Subject: tray lift for our cake lines

Hello,

We are a young company that fits out small cake bakeries. Two pilot bakeries are waiting for their first machines this autumn, and after that we expect to need 20 a year. We will learn from the pilots, so please avoid anything that takes months to change.

We need an automated tray stacking lift. It takes the loaded trays from an oven rack and feeds them one by one to the packing line. The rack must be free to leave within 20 seconds of docking. The line then takes a tray every 15 seconds.

The trays are the 600 x 400 mm bakery size, 18 mm high and 35 mm with the cakes. They weigh 6.4 kg loaded and come at 60 °C at most. A rack holds fifteen, 96 kg in all. It is 620 mm long, 460 wide and 1,795 high, of 25 mm tube, with its base frame centred 180 mm above the floor. Both ends are open, with 407 mm between the runner sides. The runner heights are still yours to set, 90 to 100 mm apart. Racks roll in sideways from the aisle. The line takes trays narrow edge first, at 750 mm.

The bay is 4.4 m long and 1.3 m deep, under a 2.7 m ceiling. The hoist that unloads the lorry takes 700 kg. There is 380 V three-phase, up to 2 kW, and air at 6 bar. Our controls partner supplies the cabinet; you wire the machine to one connector.

Staff wipe everything down daily and mop underneath, so leave 50 mm clear. Hands must be kept from moving parts to ISO 13857.

The builder is a typical special-machinery firm. It has milling, welding, painting, folding, turning, waterjet and laser cutting, grinding and plastics work in reach, with foundries, moulders, platers, printers and drive dealers as suppliers.

Kind regards

---

**Empty the rack in one go**

Two times shape the layout: the rack leaves within 20 s, and the line takes a tray every 15 s. If I pick trays out of the rack singly, the rack stands there for minutes. So the whole column must move at once into a store of its own, which then feeds the line.

Fifteen trays weigh 96 kg, or 942 N. With a friction coefficient of 0.5 they need 471 N to slide. A 32 mm air cylinder at 6 bar gives 482 N, which leaves nothing for a sticky runner. A 40 mm one gives 754 N, so I take that. Its stroke is 800 mm, 4 s each way at 200 mm/s. With 1 s to lock the rack and open the mouth, and 0.5 s to unlock, the rack is free 9.5 s after the start.

Rails beside the pusher would block the side where the rack rolls in, and rails on the floor would lie under its castors. I therefore carry the pusher on a ram from behind, so that everything that moves passes through the rack. The price is length, because the ram's tail needs a sheath behind the portal.

The ram is 100 x 50 x 2 mm tube on four flanged acetal rollers, 320 mm apart. The worst case is the lowest tray jamming at full stroke. The frame, about 20 kg at 925 mm, and the ram itself give 197 N·m. The jam adds 750 N x 0.564 m = 423 N·m. Over a section modulus of about 15,000 mm³ that is 41 MPa. The rollers' 0.6 mm of play lowers the face by 0.6 x 995/320 = 1.9 mm. I allow 5 mm of droop in all, and the pusher's foot starts 16 mm above the conveyor.

The trays drag the rack toward the tower with the same force. Guides at its base and top frame take this, so it can neither roll nor tip. Two taper pins drop beside the top frame with 1 mm of play each. Two swinging bars close the tower's mouth once the column is in.

**A column that steps down level**

Trays cannot rest on each other, because the cakes stand above the rims. A carriage with fifteen shelves would have to climb back empty after each rack. Endless chains bring their supports round again, so I use four, two on each side, with angle supports between them.

Stock C2050 chain has a 31.75 mm pitch. A support on every third link gives 95.25 mm, inside the 90 to 100 mm allowed, and a twelve-tooth sprocket makes one level exactly 90 degrees. The rack's runners are set to the same spacing, 5 mm above the supports. The supports' uprights leave 8 mm on each side of a tray, or 5 mm at the screw heads, and the support ends are bent away to lead it in.

Two motors kept in step electrically could lose each other after a stop and tilt every tray. I use one gearmotor, a cross shaft and two bevel boxes of opposite hand. The full column asks 942 N x 0.0613 m = 58 N·m. The gearmotor gives 200, but one bevel box bears only 100, so a torque limiter in the gearbox slips at 100. A 25 mm shaft's key then bears 8,000 N on 24 x 3 mm, or 111 MPa. The motor's brake holds the column, within the same 100 N·m. The limiter may slip late, so its setting must come down by its tolerance before release.

A slack chain would let a support tip. On the loaded runs, HDPE guides with a lip hold the chain with 0.7 mm of play. HDPE suits 60 °C trays but grows with heat: about 3 mm at the outermost screw over 20 K. The screw slots allow 5 mm each way.

**From 292 to 750 mm**

The lowest tray lands on a two-chain conveyor at 292 mm, and the line wants it at 750. A sloping belt in the 790 mm between tower and outfeed would stand at 30 degrees, and the cakes would slide. A small platform rises instead. With its rollers it weighs about 15.5 kg, so with a tray the belts lift 215 N. The 120 W worm gearmotor gives 300 N, and its brake holds the platform when power is cut. Motor rollers then pass the tray through a slot 430 mm wide and 50 mm high.

At nominal speeds a tray takes 0.7 s to step down, 2.6 s to the platform, 1.6 s up and 3.8 s out past the end of the outfeed. The platform needs 1.6 s to return. That is 10.3 s, before ramps and signals.

**Twenty a year, and changes to come**

No mould, casting pattern or press tool pays at this volume, and each would freeze what the pilots may change. The frames are 304 tube, mostly with 2 mm walls, sawn and TIG welded. Painted steel would chip under daily wiping, and slotted aluminium profile would collect crumbs. Welded tubes are closed, so those without other openings get a 4 mm vent.

Plates and guards are laser-cut, and folded where they need stiffness. The 96 supports per machine are 1.5 mm sheet, cut and bent. Shafts are turned from bright bar and ground to fit bought bearings. Guides and facings are routed HDPE, bushes and ram rollers turned acetal, and the panes 3 mm PET. Chains, bearings, cylinders, gearboxes and motor rollers are bought.

Welding leaves errors that I do not machine away. Shim packs sit under the bevel boxes and small motors, disc couplings join the cross shaft, and a floating joint sits on the piston rod.

**Wiring, building and service**

Power, signals and air enter at one connector on the rear portal post; a second one, under the outfeed pan, only exchanges signals with the line. A junction box on the rear beam feeds the drives, with several leads in a duct down the rear mouth post. The leads from inside the tower's top pass 6 mm slots in the sheet above the rear panel, so they get their plugs afterwards. Light curtains guard both open sides of the rack bay. They, the stop buttons and the guard switches cut the drives and vent the air, until the stop relay is reset by hand at the cabinet. Check valves keep the lock pins up while a rack rolls through the curtain.

Tower and portal are one weldment; station and pan are another. After the feet and most sensors come the chain guides and conveyor, then shafts, head drive, chains and supports. The stop bars, locks and pusher follow, then the platform, wiring, panes and panels. For service the side panels lift off by hand. With its chains, keepers and jack screws removed, a foot shaft slides out sideways.

**Check against the brief**

- Rack free in 20 s: to be tested. With the tower empty the moves take 9.5 s at nominal speeds, but the reset by hand after docking and the soft start of the air come first.
- A tray every 15 s: 10.3 s by calculation while the tower holds trays; ramps and signals to be tested. A weak spot is the rack change: each rack that passes the light curtain stops the feed until the reset. That will hardly fit into the 4.7 s to spare. Unless the line can wait there, which I ask the buyer, the tower's mouth needs an interlocked roll-up shutter, so that the curtains stop only the bay. Its room between the stop bars and the supports, and its travel within the rack's 20 s, must still be checked.
- Fifteen trays, 96 kg: met for the lift, 58 N·m against 100. The pusher's 754 N against 471 rests on an assumed friction; to be tested.
- Trays 35 mm high with cakes: met; the slot leaves 42 mm above the tray's underside.
- Rack, trays and 750 mm outfeed: met. The guides stand 624 mm apart for the rack's 620, the pins 462 for its 460, and the supports' uprights 416 for the trays' 400; the outfeed rollers' top is at 750.
- Bay: met. Length is 3,982 mm of 4,400 with the ram's sheath, depth 1,101 mm of 1,300 from terminal box to rear anchors, and height about 2,410 mm of 2,700 where supports pass over the head.
- 700 kg: the pieces add up to about 602 kg. Inside the limit, with 98 kg left for the guards, and any shutter, still to come; to be weighed.
- 2 kW: motors and rollers are rated at 1.07 kW output together; their draw with losses must be worked out, and the starting peak is to be tested.
- Quick changes: met for the pieces made for this machine, as none needs a mould or pattern. Lead times for the chains and gearboxes must be asked of their suppliers.
- 50 mm clear for mopping: missed at the floor anchors. Rails and panes clear at least 65 mm. Leads on the floor would catch the mop, so they run at least 50 mm above it. May the anchors, which hold the frames, stand there like the feet?
- Daily wiping: not shown. The frames are bare 304, but a protection class must be set for motors, sensors and valves.
- ISO 13857: missed as the machine stands alone. Part of it is guarded. Above each tall panel, where returning supports pass, 220 mm would stay open; a welded sheet fills this and hangs 18 mm down behind the panel, which still lifts off. Another sheet fills the 330 mm above the tower's pane. A 170 mm square vent in the hood would admit a hand, so the hood has 121 holes of 7 mm instead, and the lead under it stays inside. The hood's lip leaves 7 mm of the 49 mm slot between the tower's pane and the station's top. But 330 mm are open above the tower's mouth, the shafts, sprockets and supports above the frame have no cover, and the gap under the frames stays open for cleaning. Fixed guards on the machine must keep hands from the moving parts at all of these, and leave the 50 mm for mopping clear. The exit slot admits a hand too; a safety beam there stops the platform's lift. A hand outruns it, so the beam must move outward, under a cover, by a distance worked out to ISO 13855. The model below has neither these last guards nor the moved beam yet, and it can't be released without them. Nor is it shown that the light curtains, 195 mm outside the trays, stand far enough off; this too must be worked out to ISO 13855, and they must move outward if they don't.

design.py (build123d, millimetres) builds the pieces and their assembly, and ends with product, the parts list, where each made piece names the folder of its shop programs. Its other words: bodies: what moves as one, the first standing still; joins: how the copies of a body hold; joints: a tree, each at 0 in the pose drawn; stops: copies that meet at the end of a range; loops: pins that close a linkage; couples: gears, screws, belts and cables; cables: drawn only; order: each copy with the way it comes from, and how far; show: about six seconds of the product at work; yearly: how many are made in a year; spec: the ratings, loads, sizes and flows of such a product; drives: what moves each axis; tools: tool points with their payload. Part 1 of 5:

FILE: design.py
"""Tray stacking lift: takes a column of baking trays from an oven rack and feeds them one by one to a line."""
import math
from collections import defaultdict, namedtuple

from build123d import *

# x runs with the trays from the tower's mouth, y across from their middle, z up from the floor.
X, Y, Z = (1, 0, 0), (0, 1, 0), (0, 0, 1)
NX, NY, NZ = (-1, 0, 0), (0, -1, 0), (0, 0, -1)
SIDES = (-1, 1)  # front, rear
CUT = Mode.SUBTRACT
COARSE = {4: 0.7, 5: 0.8, 6: 1, 8: 1.25, 10: 1.5, 12: 1.75, 16: 2, 24: 3}
PASS = {4: 4.5, 5: 5.5, 6: 6.6, 8: 9, 10: 11, 12: 13.5}  # ISO 273 clearance holes
WASHERS = {8: (8.4, 16, 1.6), 10: (10.5, 20, 2), 12: (13, 30, 6)}  # ISO 7089; M12: DIN 7349, which bridges the head bearings' slots
KEYS = {35: (10, 8, 5), 25: (8, 7, 4), 20: (6, 6, 3.5)}  # DIN 6885: width, height, depth in the shaft
KEY_L = {35: 32, 25: 32, 20: 22}
FIT = 0.04  # what a ground shaft lies under its bore
EDGE = 1  # lead-in chamfer

# A drilled hole; with "thread" it is tapped so deep, and it is blind if it is drilled deeper than that.
Bore = namedtuple("Bore", "at along d depth thread pitch", defaults=(0, None))
# A sawn length about its middle: w lies along the next axis, h along the one after. No h: round. No wall: solid.
Bar = namedtuple("Bar", "axis length w h wall holes", defaults=(0, 0, ()))


def vent(height, wall=2):
    """Lets the air out of a tube that is welded shut."""
    return (Bore((0, 0, -height / 2), Z, 4, wall),)


def side_vent(width, wall=2):
    return (Bore((-width / 2, 0, 0), X, 4, wall),)


def span(size):
    return -size / 2, size / 2


def square(a, b):
    return [(i * a / 2, j * b / 2) for i in SIDES for j in SIDES]


def taps(points, d, t):
    """Tapped holes through a plate that lies on z = 0."""
    return tuple(Bore((x, y, t), NZ, d, t, t) for x, y in points)


# ---- Stock
TUBE, SMALL, SLIM, WALL = 50, 40, 30, 2
PLATE, MOUNT, TAB, STRAP, SHEET, LEAF, SKIN, PANE = 10, 6, 5, 3, 2, 1.5, 1.2, 3
SHIM = 2  # a pack of shim rings at each screw, made up at assembly until the unit lies true on its shaft

# ---- Tower frame
TOWER_L, TOWER_W, TOWER_H, FLOOR_GAP = 810, 840, 2200, 65
MID, FACE_Y, POST_Y = TOWER_L / 2, TOWER_W / 2, (TOWER_W - TUBE) / 2
MOUTH_X, EXIT_X = TUBE / 2, TOWER_L - TUBE / 2
BASE_Z, SILL_Z, STOP_Z, LINTEL_Z, TOP_Z = 95, 180, 370, 1795, TOWER_H - TUBE / 2
SILL_TOP, LINTEL_TOP = SILL_Z + TUBE / 2, LINTEL_Z + TUBE / 2
GUSSET, GUSSET_GAP, GUSSET_IN = 110, 35, 4
ANCHOR_X, ANCHOR_W, ANCHOR_L, ANCHOR_H, ANCHOR_R = 430, 50, 55, 112, 6.5
GATE_Y, BUSH_D = 258, 25
LIFTING_T = 15  # the machine is lifted by four M12 eye bolts in the tower's posts; set screws close the holes afterwards
POST = Bar("Z", TOWER_H - LIFTING_T - FLOOR_GAP, TUBE, TUBE, WALL)
LONG_RAIL = Bar("X", TOWER_L - 2 * TUBE, TUBE, TUBE, WALL, vent(TUBE))
HEAD_RAIL = LONG_RAIL._replace(w=25)  # narrow, so that the returning supports pass it
CROSS_RAIL = Bar("Y", TOWER_W - 2 * TUBE, TUBE, TUBE, WALL, vent(TUBE))
GATE_RAIL = CROSS_RAIL._replace(holes=tuple(Bore((0, s * GATE_Y, TUBE / 2), NZ, BUSH_D, TUBE) for s in SIDES))
FOOT_HOLES, EYE_HOLES, LIFTING_HOLES = taps([(0, 0)], 16, PLATE), taps([(0, 0)], 8, PLATE), taps([(0, 0)], 12, LIFTING_T)

# ---- Lift: four C2050 double-pitch chains with a support on every third link
TRAY_L, TRAY_W, TRAY_H, TRAYS = 600, 400, 18, 12  # trays of 60 C at most: facings and guides are polyethylene
LINK, TEETH, RUN_LEVELS = 31.75, 12, 22
LEVEL, STEP = 3 * LINK, 3 * 360 / TEETH  # one index: 95.25 mm, 90 degrees
CHAIN_R, CENTRES = LINK / 2 / math.sin(math.pi / TEETH), RUN_LEVELS * LEVEL
ROLLER_D, LINK_H, TOOTH_W, TAB_OUT, TAB_X, TAB_PITCH = 10.16, 15, 8.7, 11.1, 16, 12
CHAIN_PIN_D, CHAIN_PIN_END = 5.08, 10.3  # ISO 1275, from the middle of the chain; the connecting link reaches 12
SHAFT_Y, CHAIN_X, LIFT_D, DRIVE_D = 282, 255, 35, 25
Insert = namedtuple("Insert", "ring back front screw width body height length bolts foot sole slot")
UNITS = {35: Insert(46.8, 17.5, 25.4, 20.5, 32, 93, 47.6, 167, 127, 18, 48, (20, 17)),  # UCP207, UCT207
         20: Insert(29.6, 12.7, 18.3, 14.3, 21, 64, 33.3, 127, 95, 15, 38, (19, 13))}  # UCP204, UCFL204
RISER = Bar("Z", TUBE, TUBE, 40, 0, (Bore((0, 0, TUBE / 2), NZ, 12, 28, 22),))
HEAD_Z = TOWER_H + RISER.length + UNITS[35].height
FOOT_Z = HEAD_Z - CENTRES
SUPPORT_H, SUPPORT_W, SUPPORT_L = 44, 32, 576
LIP_L, LIP_ANGLE, LIP_FROM, LIP_RELIEF, LIP_R = 20, 25, 6, 3, 5  # at each end the shelf is bent down and the upright outward, by 9 mm
SUPPORT_HOLES = square(2 * (CHAIN_X + TAB_X), TAB_PITCH)
HUB_KEY = 14  # a sprocket's key and set screw lie so far behind its teeth

# ---- Chain guides
BEAM_Z = (765, 1418)
GUIDE_L, GUIDE_W, GUIDE_H, CHANNEL_W, CHANNEL_FLOOR = 1900, 36, 32, 26, 22.3
GUIDE_LIP_W, GUIDE_LIP_Z, GUIDE_LIP_T = 10, 38, 2.3  # on the loaded runs a lip lies over the chain's inboard plates
GUIDE_SCREWS = (-880, -440, 0, 440, 880)
SEAT_H, GROW = 11.8, 10  # the plastic floats under the heads of shoulder screws, in slots that let it grow
BEAM_BOLTS = span(22)
GUIDE_ARM = Bar("Y", POST_Y - SHAFT_Y, TUBE, PLATE)
GUIDE_ARM = GUIDE_ARM._replace(holes=tuple(Bore((PLATE / 2, (TUBE - GUIDE_ARM.length) / 2, z), NX, PASS[10], PLATE) for z in BEAM_BOLTS))  # wide, to set the guides
GUIDE_BEAM, BEAM_END_HOLES = LONG_RAIL._replace(length=LONG_RAIL.length - 2 * PLATE), taps([(0, y) for y in BEAM_BOLTS], 8, PLATE)
GUIDE_BAR = Bar("X", GUIDE_L, 25, 6, 0, tuple(Bore((x, 0, 3), NZ, 6, 6, 6) for x in GUIDE_SCREWS))
GUIDE_TIE, GUIDE_TIES = Bar("Y", TUBE, GUIDE_BAR.h, GUIDE_BAR.w), (-920, -700, 410, 670, 920)

# ---- Take-ups of the foot shafts; with the keepers off, a shaft slides out sideways
TAKE_X, TAKE_GAP, TAKE_TOP = 330, 90, 310
TAKE_SLIDE = Bar("Z", 185, PLATE, 25)
TAKE_SPACER = Bar("Z", 40, MID - TUBE - TAKE_X - PLATE / 2, 15)
TAKE_LUG = TAKE_SPACER._replace(length=26, holes=(Bore((TAKE_SPACER.w / 2, 0, 0), NX, 6, TAKE_SPACER.w, TAKE_SPACER.w),))
SLIDE_Y, LUG_Y, LUG_Z = (TAKE_GAP + TAKE_SLIDE.h) / 2, (TAKE_GAP - TAKE_LUG.h) / 2 + TAKE_SLIDE.h, (BASE_Z, TAKE_TOP - TAKE_LUG.length / 2)
TAKE_KEEPER = TAKE_SLIDE._replace(length=LUG_Z[1] - LUG_Z[0] + TAKE_LUG.length,
                                  holes=tuple(Bore((PLATE / 2, LUG_Y - SLIDE_Y, z - sum(LUG_Z) / 2), NX, PASS[6], PLATE) for z in LUG_Z))

# ---- Head drive
CROSS_X, BEVEL, BEVEL_BOLTS, SLEEVE, SOCKET = -60, 90, 70, 54, 20
HEAD_FROM, HEAD_STEP, HEAD_TO = CROSS_X + SOCKET + 1, -1, TOWER_L + 5
FOOT_SHAFT_L = 2 * TAKE_X + 42
COUPLING_D, COUPLING_L, COUPLING_HUB, COUPLING_SCREW, SHAFT_GAP = 68, 84, 50, 26, 3
JOINT_Y, END_KEY = SHAFT_Y - SLEEVE - 0.5 - COUPLING_L / 2, 22
ARM_PIN_Z, ARM_BUSH_D, ARM_BUSH_L = 2120, 25, 14
ARM_PIN = (MOUTH_X - CROSS_X, ARM_PIN_Z - HEAD_Z)
TORQUE_HOLES, TORQUE_PAD_HOLES = (Bore((*ARM_PIN, PLATE), NZ, ARM_BUSH_D, PLATE),), taps([(0, 0)], 10, PLATE)
GEARBOX_Y, GEARBOX_W, GEARBOX_PCD, GEARBOX_HUB = -FACE_Y - PLATE - (ARM_BUSH_L + PLATE) / 2, 135, 115, 20
CROSS_L, DRIVE_L, STUB_L = 2 * (JOINT_Y - SHAFT_GAP), 385, 145
SLIP_TORQUE = 100  # N m; the full column asks 58
GEARBOX_BOLTS = square(GEARBOX_PCD * math.sqrt(0.5), GEARBOX_PCD * math.sqrt(0.5))
WORM_DROP, MOTOR_DROP, MOTOR_IN, GLAND_X = 63, 15, 64, (228, 258)
DRIP_L, DRIP_W, DRIP_H, DRIP_Z, DRIP_STUDS, STUD_Z = 800, 112, 55, 2160, (-340, 0, 340), 25

# ---- Guards
PANEL_GAP, PANEL_TOP, PANEL_SIDE, PANEL_LIP = 2, 1930, 30, 15
PANEL_Z = BASE_Z + TUBE / 2 + PANEL_GAP
SLOT_L, SLOT_W, DOT_D, SLOT_PITCH, ROW_PITCH, HANDLE_PITCH = 47, 8, 7, 79, 30, 120
PIN_D, PIN_L, PIN_IN, PIN_END, PIN_LIFT, PIN_PLAY = 6, 12, 18, 250, 10, 0.3
HOOK_MOUTH = 9
Panel = namedtuple("Panel", "w h columns rows first handle_row handle_x")
TALL = Panel(LONG_RAIL.length - 2 * PANEL_GAP, PANEL_TOP - PANEL_Z, 7, 52, 143, 19, (-3.25 * SLOT_PITCH, 2.75 * SLOT_PITCH))
PANEL_RAIL, PANEL_BAYS = Bar("X", TALL.w - 2 * STRAP, 20, TAB), 3
STIFFENER = Bar("Z", (TALL.h - TAB) / PANEL_BAYS - TAB, PANEL_LIP, PLATE)
# Clear fixed panes close the tower's exit face and the portal's end: from, to, heights of the screws
Pane = namedtuple("Pane", "low high screws")
PANE_W, PANE_SCREW_Y, PANE_HOLE = CROSS_RAIL.length - 2 * PANE, POST_Y - TUBE / 2 - 20, 9
TOWER_PANE, TOWER_PANE_X = Pane(STOP_Z + TUBE / 2 + PANEL_GAP, LINTEL_Z - TUBE / 2 - PANEL_GAP, (450, 870, 1290, 1710)), EXIT_X - TAB
TOP_TRAY_Y, TOP_TRAY_Z = 100, 1730

# ---- Stop bars and rack locks
GATE_D, BUSH_PLAY, BUSH_PRESS, BUSH_FLANGE, BUSH_LIP, CUP_DEPTH = 20, 0.25, 0.1, 36, 5, 20
GATE_TANG, PORTS = 18, (12, 100)  # round cylinders: eye to barrel, ports from the barrel's back
GATE_CLAMP_D, GATE_CLAMP_L = 46, 40
GATE_CLAMP_SCREWS = square(GATE_CLAMP_L / 2, (GATE_CLAMP_D + GATE_D) / 2 - 2)
GATE_FROM, GATE_JOINT = SILL_TOP + BUSH_LIP - CUP_DEPTH, 1748
BLADE_L, BLADE_W, BLADE_REACH, BLADE_Z = 1370, 80, 74, 1037
LEVER, GATE_SWING, AIR_STROKE, GATE_CYLINDER = 35, 90, 50, 190
LEVER_Z = LINTEL_TOP + BUSH_LIP
THROW = LEVER * math.sin(math.radians(GATE_SWING / 2))
PIVOT_X, PIVOT_Y, EYE_Z = MOUTH_X + THROW, GATE_Y - THROW - GATE_CYLINDER, LEVER_Z + PLATE + 8
GATE_BAR = Bar("Z", GATE_JOINT - 1 - GATE_FROM, GATE_D)
GATE_SPINDLE = Bar("Z", LEVER_Z + PLATE - GATE_JOINT - 1, GATE_D)
PIVOT_T = BUSH_LIP + PLATE
LEVER_HOLES, PIVOT_HOLES = taps([(LEVER, 0)], 8, PLATE), taps([(0, s * PIVOT_Y) for s in SIDES], 8, PIVOT_T)
# The oven rack for trays of 600 x 400: frame 620 x 460 of 25 tube, 1795 high, its base frame level with the sill, fifteen pairs of runners, each 5 above its shelf.
# It rolls in from the front between four guides, up to their hooks; the pins then drop beside its top frame and centre it.
RACK_L, RACK_W, RACK_H, RACK_TUBE, RACK_PLAY = 620, 460, 1795, 25, 4
LOCK_D, LOCK_L, LOCK_TIP, LOCK_TAPER, LOCK_REACH = 20, 32, 10, 14, 48
LOCK_X, LOCK_Y, LOCK_PIN_Y, LOCK_PLATE, LOCK_H, LOCK_PORTS = -27, 312, (RACK_W + LOCK_D) / 2 + 1, 22, 87.5, (12, 75)
LOCK_W, LOCK_FITTINGS = 112, ((20, 32), (12, 20))  # across and long: check valve on the lower port, flow control on the upper
LOCK_Z = RACK_H + 17 + LOCK_L + PLATE + LOCK_PLATE  # underside of the guided cylinder's body
LOCK_BOLTS, ARM_BOLTS = [(y, z + 45) for y, z in square(42, 48)], square(30, 96)
LOCK_STAND = Bar("Z", 140, 15, 60)
STAND_X, STAND_Z = LOCK_X + 24 + LOCK_STAND.w / 2, LINTEL_TOP + LOCK_STAND.length / 2
LOCK_STAND = LOCK_STAND._replace(holes=tuple(Bore((LOCK_STAND.w / 2, y, LOCK_Z + z - STAND_Z), NX, PASS[8], LOCK_STAND.w) for y, z in LOCK_BOLTS))
LOCK_HOLES = (Bore((LOCK_REACH, LOCK_Y - LOCK_PIN_Y, PLATE), NZ, PASS[10], PLATE), *(Bore((x, y, PLATE), NZ, PASS[8], PLATE) for x, y in ARM_BOLTS))
LOCK_PIN_HOLES = (Bore((0, 0, 0), NZ, 10, 21, 16),)

# ---- Portal and pusher
PORTAL_X, PORTAL_H, BEAM_H, BEAM_W = -950, 1965, 60, 40
PORTAL_POST = Bar("Z", PORTAL_H - PLATE - FLOOR_GAP, TUBE, TUBE, WALL)
PORTAL_BEAM = Bar("X", -PORTAL_X - TUBE / 2, BEAM_W, BEAM_H, WALL, vent(BEAM_H))
PORTAL_END, PORTAL_IN, PORTAL_RAIL_Z = PORTAL_X - TUBE / 2, PORTAL_X + TUBE / 2, (160, 1840)
DOCK_W, DOCK_FROM, DOCK_LEAD, DOCK_NOSE, DOCK_STOP = 30, -370, 90, 8, RACK_W / 2 + 2
DOCK_X, DOCK_Z = (-DOCK_W - RACK_L - RACK_PLAY, -DOCK_W), (SILL_Z, RACK_H - 16)  # the guides' faces, and their heights
RACK_ARM_Y = (170, 200)
RACK_ARM = Bar("X", DOCK_X[0] - 4 - PORTAL_IN, SLIM, SLIM, WALL, vent(SLIM))
DOCK_HANGER = Bar("Z", PORTAL_RAIL_Z[1] - DOCK_Z[1] - (SLIM + PLATE) / 2, 20, 20)
STROKE = 800
PUSH_FACE, PUSH_Y, PUSH_Z = MID - TRAY_L / 2 - STROKE, 120, 310
PUSH_H = 1420
FACING_T, RIVET_NUT_D, FACING_SCREWS = 20, 9, (-640, -320, 0, 320, 640)
UPRIGHT_X, UPRIGHT_Z = PUSH_FACE - FACING_T - SLIM / 2, PUSH_Z + PUSH_H / 2
UPRIGHT = Bar("Z", PUSH_H, SLIM, SLIM, WALL, tuple(Bore((SLIM / 2, 0, z), NX, RIVET_NUT_D, WALL) for z in FACING_SCREWS))
BACK_TUBE = Bar("Z", 955, TUBE, SLIM, WALL, side_vent(TUBE))
PUSH_TIE = Bar("Y", 2 * PUSH_Y + SLIM, TUBE, SLIM, WALL, vent(TUBE))
TOP_TIE = Bar("Y", 2 * PUSH_Y - SLIM, SLIM, SLIM, WALL, vent(SLIM))
TIE_Z = (720, 1230)
# A ram carries the pusher from behind, so that all that moves passes through the rack, under its top frame
RAM_Z, RAM_BOLTS, RAM_PLUG, RAM_PLAY, CYLINDER_Z = 1130, span(56), 15, 0.6, 950
SPINE_X, SPINE_Z, SPINE_T, ROD_PITCH = UPRIGHT_X - SLIM / 2 - BACK_TUBE.w - PUSH_TIE.h, sum(TIE_Z) / 2, 20, 1.25
SPINE = Bar("Z", TIE_Z[1] - TIE_Z[0] - PUSH_TIE.w, SPINE_T, TUBE, 0,
            (Bore((-SPINE_T / 2, 0, CYLINDER_Z - SPINE_Z), X, 12, SPINE_T, SPINE_T, ROD_PITCH),
             *(Bore((-SPINE_T / 2, 0, RAM_Z + z - SPINE_Z), X, PASS[10], SPINE_T) for z in RAM_BOLTS)))
SPOOL_X, SPOOL_D, SPOOL_RIM, SPOOL_W, SPOOL_PIN = (-1210, -890), 60, 80, 75, 16
RAM = Bar("X", SPINE_X - RAM_PLUG - SPOOL_X[0] + STROKE + 40, 50, 100, WALL, vent(100))
RAM_HOLES, SPOOL_Z = taps([(0, z) for z in RAM_BOLTS], 10, RAM_PLUG), (RAM.h + RAM_PLAY + SPOOL_D) / 2
CASE_X, CASE_Z, CASE_L, CASE_W, CASE_H, CASE_TABS = sum(SPOOL_X) / 2, RAM_Z + RAM_PLAY / 2, 420, SPOOL_W + 1, 250, 70
SHEATH = Bar("X", STROKE + 15, 80, 120, LEAF)  # the ram's tail runs in it
MAST = Bar("Z", PORTAL_RAIL_Z[1] - PORTAL_RAIL_Z[0] - TUBE, TUBE, SLIM, WALL, side_vent(TUBE))
MAST_Y = CASE_W / 2 + STRAP + MAST.h / 2
CYLINDER_L, CYLINDER_W, CYLINDER_BOLTS, ROD_OUT, ROD_THREAD, FLOAT_L = STROKE + 105, 54, square(38, 38), 30, 24, 56  # ISO 15552, bore 40
CYLINDER_PORTS, PORT_DROP = (-16, 16 - CYLINDER_L), 50
CYLINDER_HOLES = tuple(Bore((x, y, PLATE), NZ, PASS[6], PLATE) for x, y in CYLINDER_BOLTS)
PORTAL_PANE = Pane(PORTAL_RAIL_Z[0] + TUBE / 2 + PANEL_GAP, PORTAL_RAIL_Z[1] - TUBE / 2 - PANEL_GAP, (250, 750, 1250, 1750))
BRACE_Z, BRACE_X, BRACE_L, BRACE_H, BRACE_D, BRACE_BOLTS = 1535, -42, 98, 62, 20, 48
BRACE_ROD = Bar("Y", 2 * PUSH_Y + SLIM + 2 * PLATE + 44, BRACE_D)
BRACE_HOLES = taps([(s * BRACE_BOLTS / 2, 0) for s in SIDES], 6, PLATE)
BACK_DROP = 22  # the back stop's facing lies so much lower than its tube's middle
BACK_POST = Bar("Z", LINTEL_Z - STOP_Z + TUBE, SLIM, SLIM, 3,
                tuple(Bore((-SLIM / 2, 0, z - BACK_DROP), X, RIVET_NUT_D, 3) for z in FACING_SCREWS))

# ---- Conveyor: two 08B chains of 114 links
BELT_TOP, STRAND_Y, CHEEK_Y, LIGHT_D = 292, 120, 62, 20
FEED_PITCH, FEED_TEETH, FEED_LINKS, FEED_LINK_H = 12.7, 19, 114, 11.8
FEED_R, FEED_CENTRES = FEED_PITCH / 2 / math.sin(math.pi / FEED_TEETH), (FEED_LINKS - FEED_TEETH) * FEED_PITCH / 2
FEED_X, FEED_Z = (MID - FEED_CENTRES / 2, MID + FEED_CENTRES / 2), BELT_TOP - FEED_R - FEED_LINK_H / 2
FEED_SHAFT_L, FEED_KEY, FLANGE_BOLTS, FLANGE_MID, CHEEK_H = 296, 11, 90, 15, 35
STRIP_L, STRIP_W, STRIP_H, STRIP_SCREWS = 490, 24, 20, (-175, 175)
STRIP_Z = BELT_TOP - FEED_LINK_H - 0.2 - STRIP_H
CHEEK_HOLES = taps([((FEED_CENTRES + s * FLANGE_BOLTS) / 2, 0) for s in SIDES], 10, PLATE)
TAIL_SLOT = 10  # the tail bearings slide so far to tension the chains
STRIP_HOLES = taps([(0, 0)], 6, PLATE)
SMALL_DROP, SMALL_FEET = 65, (54, 44)  # foot of the 120 W gearmotor

# ---- Low station and outfeed pan
LOW_X, LOW_Y, LOW_H, LOW_BASE, OVERHANG_X = (1055, 1400), 335, 1160, 98, 832
LOW_MID, LOW_FACE, LOW_TOP = sum(LOW_X) / 2, LOW_Y + SMALL / 2, LOW_H - SMALL / 2
LOW_POST = Bar("Z", LOW_H - SHEET - FLOOR_GAP, SMALL, SMALL, WALL)
LOW_RAIL = Bar("X", LOW_X[1] - LOW_X[0] - SMALL, SMALL, SMALL, WALL, vent(SMALL))
LOW_CROSS = Bar("Y", 2 * LOW_Y - SMALL, SMALL, SMALL, WALL, vent(SMALL))
LOW_ARM = Bar("X", LOW_X[0] - SMALL / 2 - OVERHANG_X, SMALL, SMALL, WALL, vent(SMALL))
LOW = Panel(LOW_RAIL.length - 2 * PANEL_GAP, LOW_H - SMALL - PANEL_Z - PIN_LIFT - PANEL_GAP, 3, 30, 73, 13, (-1.25 * SLOT_PITCH, 0.75 * SLOT_PITCH))
HOOD_FROM, HOOD_L, HOOD_W, HOOD_H, HOOD_VENT, HOOD_LIP = 840, 560, 690, 140, (1035, 175), 50
HOOD_MID, HOOD_TAB_Y, HOOD_SCREW_Z = HOOD_FROM + HOOD_L / 2, 100, 20
HOOD_TAB_HOLES = taps([(0, 0)], 5, TAB)
HOOD_CAP_X, HOOD_CAP_Y, HOOD_CAP = 1290, -235, (170, 110, 25)
HOIST, HOIST_Y, HOIST_BEARING_Y, HOIST_SHAFT_L = 500, 275, 205, 590
SHELF_REACH = TOWER_L - TUBE - FEED_X[1]
HOIST_X = LOW_X[1] - SMALL / 2 - SHELF_REACH
DECKS = (LOW_BASE + SMALL / 2, LOW_H)
TENSION = 17  # the idler's bearings stand so high on studs, between nuts: 6 up or down gives 24 mm of belt
HOIST_Z = tuple(z + PLATE + rise + UNITS[20].height for z, rise in zip(DECKS, (TENSION, 0)))
PULLEY_TEETH, PULLEY_R, BELT_T, BELT_W = 24, 37.3, 2.5, 25  # AT10
COLUMN_X, COLUMN_D, COLUMN_L, HOLDER_BOLTS = 1230, 25, 1065, 56
BEARING_PAD_HOLES = taps([(s * UNITS[20].bolts / 2, 0) for s in SIDES], 10, PLATE)
TOP_PAD_HOLES = taps([(s * HOLDER_BOLTS / 2, 0) for s in SIDES], 6, PLATE)
DECK_MID, DECK_L, DECK_H, DECK_Y, ROLL_D, ROLL_X, DECK_TIE_X = 1130, 600, 50, 215, 50, (-270, -90, 90, 270), (-180, 0, 180)
ROLL_Z, DECK_DROP = BELT_TOP - ROLL_D / 2, 32
WING_Z, BUSHING_D, BUSHING_L, BUSHING_BOLTS = ROLL_Z - DECK_DROP + 2, 40, 112, 36
CLAMP_X, CLAMP_H, CLAMP_W, CLAMP_BOLTS = HOIST_X - PULLEY_R - BELT_T, 150, 54, square(38, 36) + square(38, 108)  # seven teeth of each belt end
DECK_TIE = Bar("Y", 2 * DECK_Y, SLIM, SLIM, WALL, vent(SLIM))
WING_HOLES, CLAMP_HOLES = taps(square(BUSHING_BOLTS, BUSHING_BOLTS), 5, PLATE), taps(CLAMP_BOLTS, 6, PLATE)
PAN_FROM, PAN_L, PAN_Z, PAN_H, LEG_X, LEG_Y, PAN_TIE_Z = 1600, 300, 510, 230, 1780, 230, 620
DRAIN, DRAIN_D = (110, 310), 28  # from the middle of the pan, whose feet give it a fall to this corner
FLAG, FLAG_X, FLAG_GAP, UP_REACH = Bar("Y", 85, TAB, 30), (1030, LOW_X[0]), 2, 18
PAN_LEG = Bar("Z", PAN_Z - SMALL - FLOOR_GAP, SMALL, SMALL, WALL)
PAN_BEARER = Bar("X", PAN_L - 20, SMALL, SMALL, WALL, vent(SMALL))
PAN_CROSS = Bar("Y", 2 * LEG_Y - SMALL, SMALL, SMALL, WALL, vent(SMALL))
PAN_TIE = Bar("X", PAN_FROM - LOW_X[1] - SMALL / 2, SLIM, SLIM, WALL, vent(SLIM))
OUT_TOP, OUT_ROLL_X, BEAM_X, BEARER_H = PAN_Z + PAN_H + 10, (1530, 1690, 1865), 1490, 50
OUT_Z, STOP_X, STOP_W = OUT_TOP - ROLL_D / 2, DECK_MID + TRAY_L / 2 + 3, 24
LOW_END = LOW_X[1] + SMALL / 2
EXIT_W, EXIT_Z, EXIT_H, EXIT_D, EXIT_LIP, EXIT_SLOT = 636, 120, 1000, 39, 27, (OUT_TOP - 8, OUT_TOP + 42)
EXIT_LUG = Bar("X", SMALL / 2 + EXIT_D - SKIN, PLATE, 25)
EXIT_LUG = EXIT_LUG._replace(holes=(Bore((EXIT_LUG.length / 2, 0, 0), NX, 5, 13, 10),))
EXIT_SCREWS = square(LOW_CROSS.length - PLATE, EXIT_H - 240)
OIL_L, OIL_W, OIL_H, OIL_Z, OIL_STUD_Y = 360, 150, 20, 1075, 58
# Clear fixed panes close both sides between tower and station, where the platform rises; the leads pass over the rear one
SIDE_PANE_Y, SIDE_PANE_H, SIDE_PANE_PLAY = LOW_FACE - GUSSET_IN, PANEL_Z + LOW.h - FLOOR_GAP, 4
SIDE_PANE_L, SIDE_PANE_Z = LOW_X[0] - SMALL / 2 - SIDE_PANE_PLAY - TOWER_L, FLOOR_GAP + SIDE_PANE_H / 2
SIDE_PANE_LIP, SIDE_PANE_R, SIDE_PANE_SLOT, SIDE_PANE_ROWS = 49, 2 * PANE, 6, range(100, 981, 220)
SIDE_SCREW_X, SIDE_STUD_Y = LOW_X[0] - SMALL / 2 - HOOD_SCREW_Z, POST_Y - 12
SIDE_STUD_L, STUD_FLANGE_D, STUD_FLANGE_T = 12, 6.5, 0.8  # ISO 13918 PT, M5

# ---- Services
SERVICE_Y, SERVICE_Z, SERVICE_TOP, SERVICE_TO = FACE_Y - BEAM_W - MOUNT, 1880, 2050, -10
BOX_X, BOX_Z, BOX_W, BOX_H, BOX_D, LID_D = -420, 2072, 160, 275, 70, 20
BOX_BOLTS, LID_BOLTS, STRIP_BOLTS = (110, 180), (144, 259), 230
REAR_X, REAR_Z = 45, range(-76, 37, 14)  # entries in the junction box's back, from its middle
SIDE_IN, RIGHT_Z, LEFT_Z = 35, (-100, -70, -40), (-95, -70)
FILTER_X, VALVE_X, AIR_Z, VALVE_PITCH, VALVE_ROWS = -185, -97, 1940, 16, 24
HUBS = {"upper": (MOUTH_X, 2060), "lower": (EXIT_X, 330), "exit safety": (EXIT_X, 600), "roller": (EXIT_X, 870), "bay safety": (PORTAL_X, 1700)}  # x, z
HUB_PORTS, HUB_W, HUB_OUT = (-40, -24, -8, 8, 24, 40), 36, 20
FILTER_BOLTS, VALVE_BOLTS = [(-14, 45), (14, 45)], [(0, -48), (0, 48)]
SERVICE_HOLES = taps([*((BOX_X + u, BOX_Z - SERVICE_Z + v) for u, v in square(*BOX_BOLTS)),
                      *((FILTER_X + u, AIR_Z - SERVICE_Z + v) for u, v in FILTER_BOLTS),
                      *((VALVE_X + u, AIR_Z - SERVICE_Z + v) for u, v in VALVE_BOLTS)], 5, MOUNT)
DUCT_Z = 130
DUCT = Bar("Z", 1670, TUBE, SLIM, 1)
SENSOR_TAB_L, SENSOR_TAB_W, SENSOR_L = 75, 30, 60
FLAG_SENSOR_Y = LOW_Y - SMALL / 2 - SENSOR_TAB_L + SENSOR_TAB_W / 2
SENSOR_HOLES = (Bore((0, 0, TAB), NZ, 12, TAB, TAB, 1),)
DEVICE_L, DEVICE_W, DEVICE_BOLTS, BUTTON_Y = 130, 24, 110, FACE_Y - 18
DEVICE_HOLES = taps([(s * DEVICE_BOLTS / 2, 0) for s in SIDES], 5, PLATE)
CURTAIN_Z, CURTAIN_L, CURTAIN_W, CURTAIN_D, CURTAIN_STUDS = 1010, 1630, 26, 16, 1660  # light curtains on both open sides of the bay

# A shaft along x: its steps (diameter, from, to) and its keys (diameter, middle), which all face +z.
Shaft = namedtuple("Shaft", "steps keys")
SPROCKET_KEYS = tuple((LIFT_D, s * (CHAIN_X - HUB_KEY)) for s in SIDES)
HEAD_SHAFT = Shaft(((DRIVE_D, HEAD_FROM - MID, HEAD_STEP - MID), (LIFT_D, HEAD_STEP - MID, HEAD_TO - MID)),
                   (*SPROCKET_KEYS, (DRIVE_D, (HEAD_FROM + HEAD_STEP) / 2 - MID)))
FOOT_SHAFT = Shaft(((LIFT_D, -FOOT_SHAFT_L / 2, FOOT_SHAFT_L / 2),), SPROCKET_KEYS)
CROSS_SHAFT = Shaft(((DRIVE_D, -CROSS_L / 2, CROSS_L / 2),), tuple((DRIVE_D, s * (JOINT_Y - END_KEY)) for s in SIDES))
STUB_SHAFT = Shaft(((DRIVE_D, SHAFT_GAP, SHAFT_GAP + STUB_L),), ((DRIVE_D, END_KEY), (DRIVE_D, SHAFT_Y - JOINT_Y)))
DRIVE_SHAFT = Shaft(((DRIVE_D, SHAFT_GAP, SHAFT_GAP + DRIVE_L),), (*STUB_SHAFT.keys, *((DRIVE_D, MOTOR_IN - GEARBOX_Y - JOINT_Y + s * 25) for s in SIDES)))
FEED_KEYS = tuple((LIGHT_D, s * (STRAND_Y + FEED_KEY)) for s in SIDES)
FEED_IDLER = Shaft(((LIGHT_D, -FEED_SHAFT_L / 2, FEED_SHAFT_L / 2),), FEED_KEYS)
FEED_DRIVER = FEED_IDLER._replace(keys=(*FEED_KEYS, (LIGHT_D, 0)))
HOIST_KEYS = tuple((LIGHT_D, s * HOIST_Y) for s in SIDES)
HOIST_IDLER = Shaft(((LIGHT_D, -HOIST_SHAFT_L / 2, HOIST_SHAFT_L / 2),), HOIST_KEYS)
HOIST_DRIVER = HOIST_IDLER._replace(keys=(*HOIST_KEYS, (LIGHT_D, 0)))


# ======== Features, used inside a BuildPart
ACROSS = {"X": Plane.YZ, "Y": Plane.ZX, "Z": Plane.XY}


def at(origin, z=Z, x=None):
    """The place whose z and x point along the given directions."""
    return Plane(origin, x_dir=x or (Y if z[0] else X), z_dir=z).location


def block(xs, ys, zs, mode=Mode.ADD):
    with Locations((min(xs), min(ys), min(zs))):
        Box(*(abs(b - a) for a, b in (xs, ys, zs)), align=Align.MIN, mode=mode)


def rod(start, along, d, length, mode=Mode.ADD):
    with Locations(at(start, along)):
        Cylinder(d / 2, length, align=(Align.CENTER, Align.CENTER, Align.MIN), mode=mode)


def hexagon(start, along, flats, length, mode=Mode.ADD):
    with BuildSketch(Plane(at(start, along))) as section:
        RegularPolygon(flats / 2, 6, major_radius=False)
    extrude(section.sketch, length, mode=mode)


def slab(xs, ys, t, r=3, holes=(), plane=Plane.XY, mode=Mode.ADD):
    """A rectangle with round corners and holes (x, y, d), t thick."""
    with BuildSketch(plane) as outline:
        with Locations((sum(xs) / 2, sum(ys) / 2)):
            RectangleRounded(xs[1] - xs[0], ys[1] - ys[0], r)
        for x, y, d in holes:
            with Locations((x, y)):
                Circle(d / 2, mode=CUT)
    extrude(outline.sketch, t, mode=mode)


def prism(points, t, r=0, plane=Plane.XY, mode=Mode.ADD):
    with BuildSketch(plane) as outline:
        Polygon(*points, align=None)
        if r:
            fillet(outline.vertices(), r)
    extrude(outline.sketch, t, dir=plane.z_dir, mode=mode)


def turned(points, axis="Z", mode=Mode.ADD):
    """Revolves an outline of (radius, place along the axis)."""
    plane, about = {"X": (Plane.ZX, Axis.X), "Y": (Plane.XY, Axis.Y), "Z": (Plane.XZ, Axis.Z)}[axis]
    with BuildSketch(plane) as outline:
        Polygon(*points, align=None)
    revolve(outline.sketch, about, mode=mode)


def core(hole):
    """The drill for a hole."""
    return round(hole.d - (hole.pitch or COARSE[hole.d]) + 0.001, 1) if hole.thread else hole.d


def drill(holes):
    for hole in holes:
        rod(hole.at, hole.along, hole.d, hole.thread or hole.depth, CUT)
        if 0 < hole.thread < hole.depth:
            r = core(hole) / 2
            rod(hole.at, hole.along, 2 * r, hole.depth, CUT)
            with Locations(at(hole.at, hole.along) * Pos(0, 0, hole.depth)):
                Cone(r, 0, r / math.tan(math.radians(59)), align=(Align.CENTER, Align.CENTER, Align.MIN), mode=CUT)


def flange(turn, reach, length, height, t, r=None, wing=0):
    """Folds an edge up from a sheet on z = 0. Its outside lies at reach in the direction turn; wings close the corners."""
    r, plane = r or t, Plane.XZ.rotated((0, 0, turn))
    with BuildSketch(plane) as bend:
        with Locations((reach - r - t, r + t)):
            Circle(r + t)
            Circle(r, mode=CUT)
            Rectangle(r + t, r + t, align=(Align.MIN, Align.MAX), mode=Mode.INTERSECT)
    extrude(bend.sketch, length / 2, both=True)
    with BuildSketch(plane) as leg:
        with Locations((reach - t, r + t)):
            Rectangle(t, height - r - t, align=Align.MIN)
    extrude(leg.sketch, length / 2 + wing, both=True)


def rim(l, w, t, end_h, side_h):
    for turn in (0, 180):
        flange(turn, l / 2, w - 4 * t, end_h, t, wing=t - 0.3)
        flange(turn + 90, w / 2, l - 4 * t, side_h, t, wing=t - 0.3)


def folded_pan(l, w, t, height):
    block(span(l - 4 * t), span(w - 4 * t), (0, t))
    rim(l, w, t, height, height)


def keyed_bore(d, xs):
    """A hub's H7 bore along x, with its keyway toward +z."""
    w, h, sunk = KEYS[d]
    rod((xs[0], 0, 0), X, d, xs[1] - xs[0], CUT)
    block(xs, span(w), (0, d / 2 - sunk + h + 0.3), CUT)


def loop(plane, centres, inner, outer, t):
    """A closed band round two wheels that lie along the plane's y."""
    with BuildSketch(plane) as band:
        SlotCenterToCenter(centres, 2 * outer, rotation=90)
        SlotCenterToCenter(centres, 2 * inner, rotation=90, mode=CUT)
    extrude(band.sketch, t)


def pins(plane, points, d, length):
    with BuildSketch(plane) as ends:
        with Locations(*points):
            Circle(d / 2)
    extrude(ends.sketch, length)


def link_plates(plane, points, height, t):
    """A side plate on every second link of a row of pins."""
    with BuildSketch(plane) as plates:
        pairs = list(zip(points[::2], points[1::2]))
        with Locations(*(Location(((a[0] + b[0]) / 2, (a[1] + b[1]) / 2), math.degrees(math.atan2(b[1] - a[1], b[0] - a[0]))) for a, b in pairs)):
            SlotCenterToCenter(math.dist(*pairs[0]), height)
    extrude(plates.sketch, t)


def sunk_slots(places, d, seat, top):
    """Counterbored holes along a plastic strip; all but the one in the middle are slots."""
    for x in places:
        for width, z in ((PASS[d], 0), (2 * d, seat)):
            with BuildSketch(Plane.XY.offset(z)) as slot:
                with Locations((x, 0)):
                    SlotCenterToCenter(GROW, width) if x else Circle(width / 2)
            extrude(slot.sketch, top - z, mode=CUT)


def sawn(bar):
    with BuildPart() as part:
        with BuildSketch(ACROSS[bar.axis]):
            if not bar.h:
                Circle(bar.w / 2)
            elif bar.wall:
                RectangleRounded(bar.w, bar.h, 2 * bar.wall)
                RectangleRounded(bar.w - 2 * bar.wall, bar.h - 2 * bar.wall, bar.wall, mode=CUT)
            else:
                Rectangle(bar.w, bar.h)
        extrude(amount=bar.length / 2, both=True)
        drill(bar.holes)
    return part.part


def shaft_outline(shaft):
    """(radius, x) from end to end; the steps rise toward +x."""
    points = []
    for d, x0, x1 in shaft.steps:
        r = (d - FIT) / 2
        points += [(r - EDGE, x0), (r, x0 + EDGE), (r, x1)]
    return [*points[:-1], (r, x1 - EDGE), (r - EDGE, x1)]


def keyed_shaft(shaft):
    outline = shaft_outline(shaft)
    with BuildPart() as part:
        turned([(0, outline[0][1]), *outline, (0, outline[-1][1])], "X")
        for d, x in shaft.keys:
            w, _, sunk = KEYS[d]
            with BuildSketch(Plane.XY.offset(d / 2 - sunk)):
                with Locations((x, 0)):
                    SlotOverall(KEY_L[d], w)
            extrude(amount=sunk, mode=CUT)
    return part.part


# ======== Sawn pieces
def make_post():
    return sawn(POST)


def make_long_rail():
    return sawn(LONG_RAIL)


def make_head_rail():
    return sawn(HEAD_RAIL)


def make_cross_rail():
    return sawn(CROSS_RAIL)


def make_gate_rail():
    return sawn(GATE_RAIL)


def make_riser():
    return sawn(RISER)


def make_guide_arm():
    return sawn(GUIDE_ARM)


def make_guide_beam():
    return sawn(GUIDE_BEAM)


def make_guide_bar():
    return sawn(GUIDE_BAR)


def make_take_slide():
    return sawn(TAKE_SLIDE)


def make_take_spacer():
    return sawn(TAKE_SPACER)


def make_panel_rail():
    return sawn(PANEL_RAIL)


def make_stiffener():
    return sawn(STIFFENER)


def make_gate_bar():
    return sawn(GATE_BAR)


def make_gate_spindle():
    return sawn(GATE_SPINDLE)


def make_portal_post():
    return sawn(PORTAL_POST)


def make_portal_beam():
    return sawn(PORTAL_BEAM)


def make_mast():
    return sawn(MAST)


def make_dock_hanger():
    return sawn(DOCK_HANGER)


def make_rack_arm():
    return sawn(RACK_ARM)


def make_ram():
    return sawn(RAM)


def make_sheath():
    return sawn(SHEATH)


def make_upright():
    return sawn(UPRIGHT)


def make_back_tube():
    return sawn(BACK_TUBE)


def make_push_tie():
    return sawn(PUSH_TIE)


def make_top_tie():
    return sawn(TOP_TIE)


def make_spine():
    return sawn(SPINE)


def make_brace_rod():
    return sawn(BRACE_ROD)


def make_back_post():
    return sawn(BACK_POST)


def make_low_post():
    return sawn(LOW_POST)


def make_low_rail():
    return sawn(LOW_RAIL)


def make_low_cross():
    return sawn(LOW_CROSS)


def make_low_arm():
    return sawn(LOW_ARM)


def make_deck_tie():
    return sawn(DECK_TIE)


def make_pan_leg():
    return sawn(PAN_LEG)


def make_pan_tie():
    return sawn(PAN_TIE)


def make_exit_lug():
    return sawn(EXIT_LUG)


def make_duct():
    return sawn(DUCT)


def make_guide_tie():
    return sawn(GUIDE_TIE)


def make_take_lug():
    return sawn(TAKE_LUG)


def make_take_keeper():
    return sawn(TAKE_KEEPER)


def make_lock_stand():
    return sawn(LOCK_STAND)


def make_flag():
    return sawn(FLAG)


def make_pan_bearer():
    return sawn(PAN_BEARER)


def make_pan_cross():
    return sawn(PAN_CROSS)


# ======== Shafts
def make_head_shaft():
    return keyed_shaft(HEAD_SHAFT)


def make_foot_shaft():
    return keyed_shaft(FOOT_SHAFT)


def make_cross_shaft():
    return keyed_shaft(CROSS_SHAFT)


def make_stub_shaft():
    return keyed_shaft(STUB_SHAFT)


def make_drive_shaft():
    return keyed_shaft(DRIVE_SHAFT)


def make_feed_idler():
    return keyed_shaft(FEED_IDLER)


def make_feed_driver():
    return keyed_shaft(FEED_DRIVER)


def make_hoist_idler():
    return keyed_shaft(HOIST_IDLER)


def make_hoist_driver():
    return keyed_shaft(HOIST_DRIVER)


# ======== Plates
def cap(tube):
    with BuildPart() as part:
        slab(span(tube.w), span(tube.h), SHEET, 2 * tube.wall)
    return part.part


def make_small_cap():
    return cap(LOW_POST)


def make_slim_cap():
    return cap(UPRIGHT)


def make_tie_cap():
    return cap(BACK_TUBE)


def make_ram_cap():
    return cap(RAM)


def make_lifting_plate():
    with BuildPart() as part:
        slab(span(TUBE), span(TUBE), LIFTING_T, 2 * WALL)
        drill(LIFTING_HOLES)
    return part.part


def make_beam_end():
    with BuildPart() as part:
        slab(span(TUBE), span(TUBE), PLATE, 2 * WALL)
        drill(BEAM_END_HOLES)
    return part.part


def make_foot_plate():
    with BuildPart() as part:
        slab(span(TUBE), span(TUBE), PLATE, 2 * WALL)
        drill(FOOT_HOLES)
    return part.part


def make_small_foot_plate():
    with BuildPart() as part:
        slab(span(SMALL), span(SMALL), PLATE, 2 * WALL)
        drill(FOOT_HOLES)
    return part.part


def make_eye_plate():
    with BuildPart() as part:
        slab(span(TUBE), span(TUBE), PLATE, 2 * WALL)
        drill(EYE_HOLES)
    return part.part


def make_gusset():
    with BuildPart() as part:
        prism([(GUSSET_GAP, 0), (GUSSET, 0), (0, GUSSET), (0, GUSSET_GAP)], STRAP)
    return part.part


def make_take_bridge():
    with BuildPart() as part:
        slab((TAKE_X + TUBE - MID, 15), (-TAKE_GAP / 2 - TAKE_SLIDE.h, POST_Y - 8 - SHAFT_Y), PLATE, holes=[(0, 0, PASS[12])])
    return part.part


def make_head_plate():
    """Carries a bevel box, whose middle is the origin."""
    nose, root = BEVEL / 2 + 5, (UNITS[LIFT_D].bolts + RISER.h) / 2
    with BuildPart() as part:
        prism([(-nose, -nose), (-CROSS_X, -root), (-CROSS_X, root), (-nose, nose)], PLATE, 3)
        for x, y in square(BEVEL_BOLTS, BEVEL_BOLTS):
            rod((x, y, 0), Z, PASS[10], PLATE, CUT)  # wide, to line the box up
    return part.part


def make_torque_plate():
    """Torque arm on the face flange of the gearbox, which rides on its shaft; the origin is on that shaft."""
    ear, (x, z) = 58, ARM_PIN
    with BuildPart() as part:
        prism([(-ear, ear), (-ear, -ear), (x - 28, z + 30), (x - 28, z - 40), (x, z - 66), (x + 28, z - 40), (x + 28, -ear), (ear, ear)], PLATE, 12)
        rod((0, 0, 0), Z, 60, PLATE, CUT)
        for x, y in GEARBOX_BOLTS:
            rod((x, y, 0), Z, PASS[8], PLATE, CUT)
        drill(TORQUE_HOLES)
    return part.part


def make_torque_pad():
    with BuildPart() as part:
        slab(span(40), span(70), PLATE)
        drill(TORQUE_PAD_HOLES)
    return part.part


def make_gate_blade():
    with BuildPart() as part:
        slab(span(BLADE_L), span(BLADE_W), STRAP)
    return part.part


def make_gate_lever():
    with BuildPart() as part:
        with BuildSketch():
            Circle(BUSH_FLANGE / 2 + 2)
            with Locations((LEVER / 2, 0)):
                SlotCenterToCenter(LEVER, 24)
            Circle(GATE_D / 2 + 0.1, mode=CUT)
        extrude(amount=PLATE)
        drill(LEVER_HOLES)
    return part.part


def make_pivot_pad():
    with BuildPart() as part:
        slab((-35, 14), span(2 * PIVOT_Y + 26), PIVOT_T)
        drill(PIVOT_HOLES)
    return part.part


def make_lock_arm():
    """Lies under the guided cylinder's plate, and reaches to the rack's side; the front one is turned over."""
    x, y = LOCK_REACH + 16, LOCK_Y - LOCK_PIN_Y + LOCK_D / 2
    with BuildPart() as part:
        prism([(-22, -56), (22, -56), (22, 0), (x, y - 26), (x, y), (22, y), (-22, 58)], PLATE, 5)
        drill(LOCK_HOLES)
    return part.part


def make_rack_guide():
    """Its face is x = 0, with a lead-in at the front and a hook at the rear that stops the rack."""
    with BuildPart() as part:
        prism([(-DOCK_W, DOCK_FROM), (DOCK_NOSE - DOCK_W, DOCK_FROM), (0, DOCK_FROM + DOCK_LEAD), (0, DOCK_STOP), (RACK_TUBE, DOCK_STOP),
               (RACK_TUBE, DOCK_STOP + DOCK_W), (-DOCK_W, DOCK_STOP + DOCK_W)], PLATE, 3)
    return part.part


def make_ram_plate():
    with BuildPart() as part:
        slab(span(RAM.w), span(RAM.h), RAM_PLUG, 2 * WALL)
        drill(RAM_HOLES)
    return part.part


def make_case_side():
    """The shoulders of the rollers' screws lie in its large holes; the other side is turned over, and takes their threads."""
    with BuildPart() as part:
        slab(span(CASE_L), span(CASE_H), STRAP, 1,
             [(x - CASE_X, s * SPOOL_Z, d + 0.2) for x in SPOOL_X for s, d in zip(SIDES, (12, SPOOL_PIN))])
    return part.part

def make_case_end():
    with BuildPart() as part:
        slab(span(CASE_W + 2 * STRAP), span(CASE_H), STRAP, 1)
        slab(span(RAM.w + 8), span(RAM.h + 8), STRAP, 6, mode=CUT)
    return part.part


def make_case_cover():
    """The upper one is screwed on; the lower is welded, and its holes drain the case."""
    with BuildPart() as part:
        slab(span(CASE_L), span(CASE_W + STRAP), SKIN, 2, [(s * CASE_TABS, s * (CASE_W / 2 - HOOD_SCREW_Z), PASS[6]) for s in SIDES])
    return part.part


def make_cylinder_plate():
    with BuildPart() as part:
        slab(span(2 * MAST_Y), (-70, 50), PLATE, 3, [(0, 0, 35.5)])
        drill(CYLINDER_HOLES)
    return part.part


def make_tray_stop():
    """Stands on edge on the station's end rail, and ends under the outfeed; x and y are the machine's x and z."""
    rail, back, top = DECKS[0], STOP_X + STOP_W, OUT_TOP - 8
    with BuildPart() as part:
        prism([(LOW_END - 34, rail), (LOW_END, rail), (LOW_END, rail - 34), (back, rail - 34), (back, top), (STOP_X, top),
               (STOP_X, rail + 60), (LOW_END - 34, rail + 12)], TAB, 3)
    return part.part


def roller_bearer(start, end):
    """The outfeed rollers' axles drop into its slots; x is the machine's, and the origin is level with them."""
    with BuildPart() as part:
        slab((start, end), (13 - BEARER_H, 13), TAB, 2)
        with BuildSketch():
            with Locations(*((x, BEARER_H / 2) for x in OUT_ROLL_X if start < x < end)):
                SlotCenterToCenter(BEARER_H, 12.4, rotation=90)
        extrude(amount=TAB, mode=CUT)
    return part.part


def make_roller_arm():
    return roller_bearer(BEAM_X - SENSOR_TAB_W / 2, PAN_FROM)


def make_roller_bearer():
    return roller_bearer(PAN_FROM + LEAF, PAN_FROM + PAN_L - LEAF)


def pane_blank(pane):
    """x and y are the machine's y and z; the wide holes let it grow."""
    slab(span(PANE_W), (pane.low, pane.high), PANE, 5, [(s * PANE_SCREW_Y, z, PANE_HOLE) for s in SIDES for z in pane.screws])


def make_tower_pane():
    with BuildPart() as part:
        pane_blank(TOWER_PANE)
        rod((TOP_TRAY_Y, TOP_TRAY_Z, 0), Z, 18, PANE, CUT)
    return part.part


def make_upper_guard():
    """Closes the tower above a tall panel, whose top is y = 0, and hangs down behind it; leads pass the slots of the rear one."""
    half, step, top = LONG_RAIL.length / 2, PIN_LIFT + 4, TOWER_H - TUBE + 10 - PANEL_TOP
    lap = half - 8  # clear of the panel's stiles when it is lifted
    with BuildPart() as part:
        prism([(-lap, -18), (lap, -18), (lap, step), (half, step), (half, top), (-half, top), (-half, step), (-lap, step)], SHEET)
        with BuildSketch():
            with Locations((73.5 - MID, 30)):
                SlotCenterToCenter(25, 6)
            with Locations((62 - MID, 52.5)):
                SlotCenterToCenter(15, 6, rotation=90)
        extrude(amount=SHEET, mode=CUT)
    return part.part


def make_upper_exit_guard():
    """Closes the tower above its pane; x and y are the machine's y and z."""
    with BuildPart() as part:
        slab(span(CROSS_RAIL.length), (LINTEL_TOP, TOWER_H - TUBE), SHEET)
    return part.part


def make_hood_lip():
    """Reaches from the hood toward the tower's pane, between the posts."""
    with BuildPart() as part:
        slab((-HOOD_LIP, 0), span(CROSS_RAIL.length - 10), SHEET)
    return part.part


def make_portal_pane():
    with BuildPart() as part:
        pane_blank(PORTAL_PANE)
        slab(span(2 * MAST_Y + 10), (CYLINDER_Z - 66, CASE_Z + CASE_H / 2 + 8), PANE, 6, mode=CUT)
    return part.part


def make_brace_plate():
    front = SLIM / 2 - BRACE_X
    with BuildPart() as part:
        slab((front - BRACE_L, front), span(BRACE_H), PLATE, 8, [(0, 0, BRACE_D + 1)])
        drill(BRACE_HOLES)
    return part.part


def make_conveyor_cheek():
    """Stands on both sills; the origin lies midway between the shafts."""
    foot, toe, nose = SILL_TOP - FEED_Z, MID - 10, FEED_CENTRES / 2 + 66
    half = [(toe, foot), (toe, foot + 16), (nose, foot + 16), (nose, 14), (nose - 30, CHEEK_H)]
    with BuildPart() as part:
        prism([*half, *((-x, y) for x, y in half[::-1])], PLATE, 4)
        rod((FEED_CENTRES / 2, 0, 0), Z, 32, PLATE, CUT)
        slab(span(300), (-14, 18), PLATE, 12, mode=CUT)  # to clean between the cheeks
        with BuildSketch(Plane(at((-FEED_CENTRES / 2, 0, 0)))):
            SlotCenterToCenter(TAIL_SLOT, 32)
            with GridLocations(FLANGE_BOLTS, 0, 2, 1):
                SlotCenterToCenter(TAIL_SLOT, PASS[10])
        extrude(amount=PLATE, mode=CUT)
        drill(CHEEK_HOLES)
    return part.part


def make_strip_bracket():
    with BuildPart() as part:
        slab(span(30), (CHEEK_Y + PLATE - STRAND_Y, 15), PLATE)
        drill(STRIP_HOLES)
    return part.part


def make_motor_shelf():
    with BuildPart() as part:
        slab((-42, SHELF_REACH), span(74), PLATE, holes=[(x, y, 7.5) for x, y in square(*SMALL_FEET)])
    return part.part


def make_bearing_pad():
    with BuildPart() as part:
        slab((-66, SHELF_REACH + 16), span(42), PLATE)
        drill(BEARING_PAD_HOLES)
    return part.part


def make_column_foot():
    with BuildPart() as part:
        slab(span(50), (-25, LOW_Y - HOIST_Y), PLATE, holes=[(0, 0, PASS[10])])
    return part.part


def make_column_head():
    with BuildPart() as part:
        slab(span(80), (-28, LOW_Y - HOIST_Y), PLATE, holes=[(0, 0, COLUMN_D + 2)])
        drill(TOP_PAD_HOLES)
    return part.part


def make_deck_side():
    """The rollers' axles drop into its slots; the origin is level with them."""
    with BuildPart() as part:
        slab(span(DECK_L), (-DECK_DROP, DECK_H - DECK_DROP), TAB)
        with BuildSketch():
            with Locations(*((x, DECK_H / 2) for x in ROLL_X)):
                SlotCenterToCenter(DECK_H, 12.4, rotation=90)
        extrude(amount=TAB, mode=CUT)
    return part.part


def make_deck_wing():
    """The origin is on the column's axis."""
    with BuildPart() as part:
        slab((-45, CLAMP_X - COLUMN_X - 1), (DECK_Y + TAB - HOIST_Y, 32), PLATE, holes=[(0, 0, COLUMN_D + 2)])
        drill(WING_HOLES)
    return part.part


def make_clamp_post():
    with BuildPart() as part:
        slab(span(CLAMP_W), span(CLAMP_H), PLATE, 2)
        drill(CLAMP_HOLES)
    return part.part


def make_hood_tab():
    with BuildPart() as part:
        slab(span(30), (-HOOD_SCREW_Z, HOOD_SCREW_Z), TAB, 2)
        drill(HOOD_TAB_HOLES)
    return part.part


def make_pan_end():
    with BuildPart() as part:
        slab(span(PAN_L), span(PAN_H), LEAF, 2 * LEAF)
    return part.part


def make_service_plate():
    """Carries junction box, filter and valves; x is that of the machine."""
    left, right, low, high = BOX_X - BOX_W / 2 + 5, BOX_X + BOX_W / 2 - 5, SERVICE_TOP - SERVICE_Z, BOX_Z + BOX_BOLTS[1] / 2 + 15 - SERVICE_Z
    with BuildPart() as part:
        prism([(left, 30), (FILTER_X - 55, 30), (FILTER_X - 55, 0), (SERVICE_TO, 0), (SERVICE_TO, low), (right, low), (right, high), (left, high)], MOUNT, 4)
        slab((BOX_X + REAR_X - 9, BOX_X + REAR_X + 9), (BOX_Z - SERVICE_Z + REAR_Z[0] - 8, BOX_Z - SERVICE_Z + REAR_Z[-1] + 8), MOUNT, 6, mode=CUT)
        drill(SERVICE_HOLES)
    return part.part


def make_sensor_tab():
    with BuildPart() as part:
        slab((SENSOR_TAB_W / 2 - SENSOR_TAB_L, SENSOR_TAB_W / 2), span(SENSOR_TAB_W), TAB)
        drill(SENSOR_HOLES)
    return part.part


def make_device_plate():
    with BuildPart() as part:
        slab(span(DEVICE_L), span(DEVICE_W), PLATE)
        drill(DEVICE_HOLES)
    return part.part


# ======== Folded sheet
def lip(width):
    """The end of a leg that lies on z = 0 and ends at x = 0: it is bent down."""
    bend = Axis((0, 0, -LEAF), Y)
    with BuildPart() as part:
        block((-LIP_RELIEF, 0), span(width), (0, LEAF))
        with BuildSketch(Plane.YZ):
            Rectangle(width, LEAF, align=(Align.CENTER, Align.MIN))
        revolve(axis=bend, revolution_arc=LIP_ANGLE)
        with BuildSketch(Plane(Pos(bend.position) * Rot(0, LIP_ANGLE, 0) * Pos(0, 0, LEAF))) as leg:
            Rectangle(LIP_L, width, align=(Align.MIN, Align.CENTER))
            fillet(leg.vertices().group_by(Axis.X)[-1], LIP_R)
        extrude(amount=LEAF)
    return part.part


def make_support():
    """The shelf lies on z = 0 and reaches toward +y; the upright's back is y = 0."""
    folded, ramp, flare = SUPPORT_L - 2 * LIP_RELIEF, lip(SUPPORT_W - LIP_FROM), lip(SUPPORT_H - LIP_FROM)
    with BuildPart() as part:
        block(span(folded), (2 * LEAF, SUPPORT_W), (0, LEAF))
        flange(-90, 0, folded, SUPPORT_H, LEAF)
        with Locations(*(at((e * SUPPORT_L / 2, (SUPPORT_W + LIP_FROM) / 2, 0), Z, (e, 0, 0)) for e in SIDES)):
            add(ramp)
        with Locations(*(at((e * SUPPORT_L / 2, 0, (SUPPORT_H + LIP_FROM) / 2), Y, (e, 0, 0)) for e in SIDES)):
            add(flare)
        for x, z in SUPPORT_HOLES:
            rod((x, 0, SUPPORT_H / 2 + z), Y, PASS[5], LEAF, CUT)
    return part.part


def make_anchor():
    with BuildPart() as part:
        slab((-ANCHOR_L, 0), span(ANCHOR_W), TAB, 10, [(20 - ANCHOR_L, 0, PASS[10])])  # for an M10 floor anchor, set on site
        block((-ANCHOR_R - TAB, 0), span(ANCHOR_W), (0, TAB), CUT)
        flange(0, 0, ANCHOR_W, ANCHOR_H, TAB, ANCHOR_R)
    return part.part


def row_y(panel, row):
    return panel.first + row * ROW_PITCH - panel.h / 2


def slot_places(panel, shift):
    """Staggered rows: shift -1 gives the slots, 1 the round holes between them."""
    return [((k - (panel.columns - 1) / 2 + shift * (-1) ** row / 4) * SLOT_PITCH, row_y(panel, row)) for row in range(panel.rows) for k in range(panel.columns)]


def pierced(panel, edge):
    """A panel's face with its slots and holes, seen from within."""
    slot, dot = SlotOverall(SLOT_L, SLOT_W).wire(), Circle(DOT_D / 2).wire()
    return Face(edge.wire(), [Pos(-x, y) * hole for hole, shift in ((slot, -1), (dot, 1)) for x, y in slot_places(panel, shift)])


def hooks(panel, plane):
    """Bayonet slots that hang a lift-off panel on its pins."""
    width = PIN_D + 2 * PIN_PLAY
    with BuildSketch(plane) as slots:
        for x in span(panel.h - 2 * PIN_END):
            with Locations((x - PIN_PLAY - PIN_LIFT / 2, PIN_IN)):
                SlotCenterToCenter(PIN_LIFT, width)
            with Locations((x - PIN_PLAY - PIN_LIFT, PIN_IN + PANEL_SIDE / 2)):
                SlotCenterToCenter(PANEL_SIDE, width, rotation=90)
    extrude(slots.sketch, panel.w / 2, both=True, mode=CUT)


def make_tall_panel():
    face = pierced(TALL, RectangleRounded(TALL.w, TALL.h, SKIN))
    with BuildPart() as part:
        extrude(face, SKIN, dir=Z, clean=False)
    return part.part


def make_panel_stile():
    with BuildPart() as part:
        slab(span(TALL.h), (SKIN, PANEL_SIDE), STRAP, SKIN)
        hooks(TALL, Plane.XY)
    return part.part


def make_low_panel():
    face = pierced(LOW, Rectangle(LOW.w - 4 * SKIN, LOW.h - 4 * SKIN))
    with BuildPart() as part:
        rim(LOW.w, LOW.h, SKIN, PANEL_SIDE, PANEL_LIP)
        hooks(LOW, Plane.YZ)
        extrude(face, SKIN, dir=Z, clean=False)
    return part.part
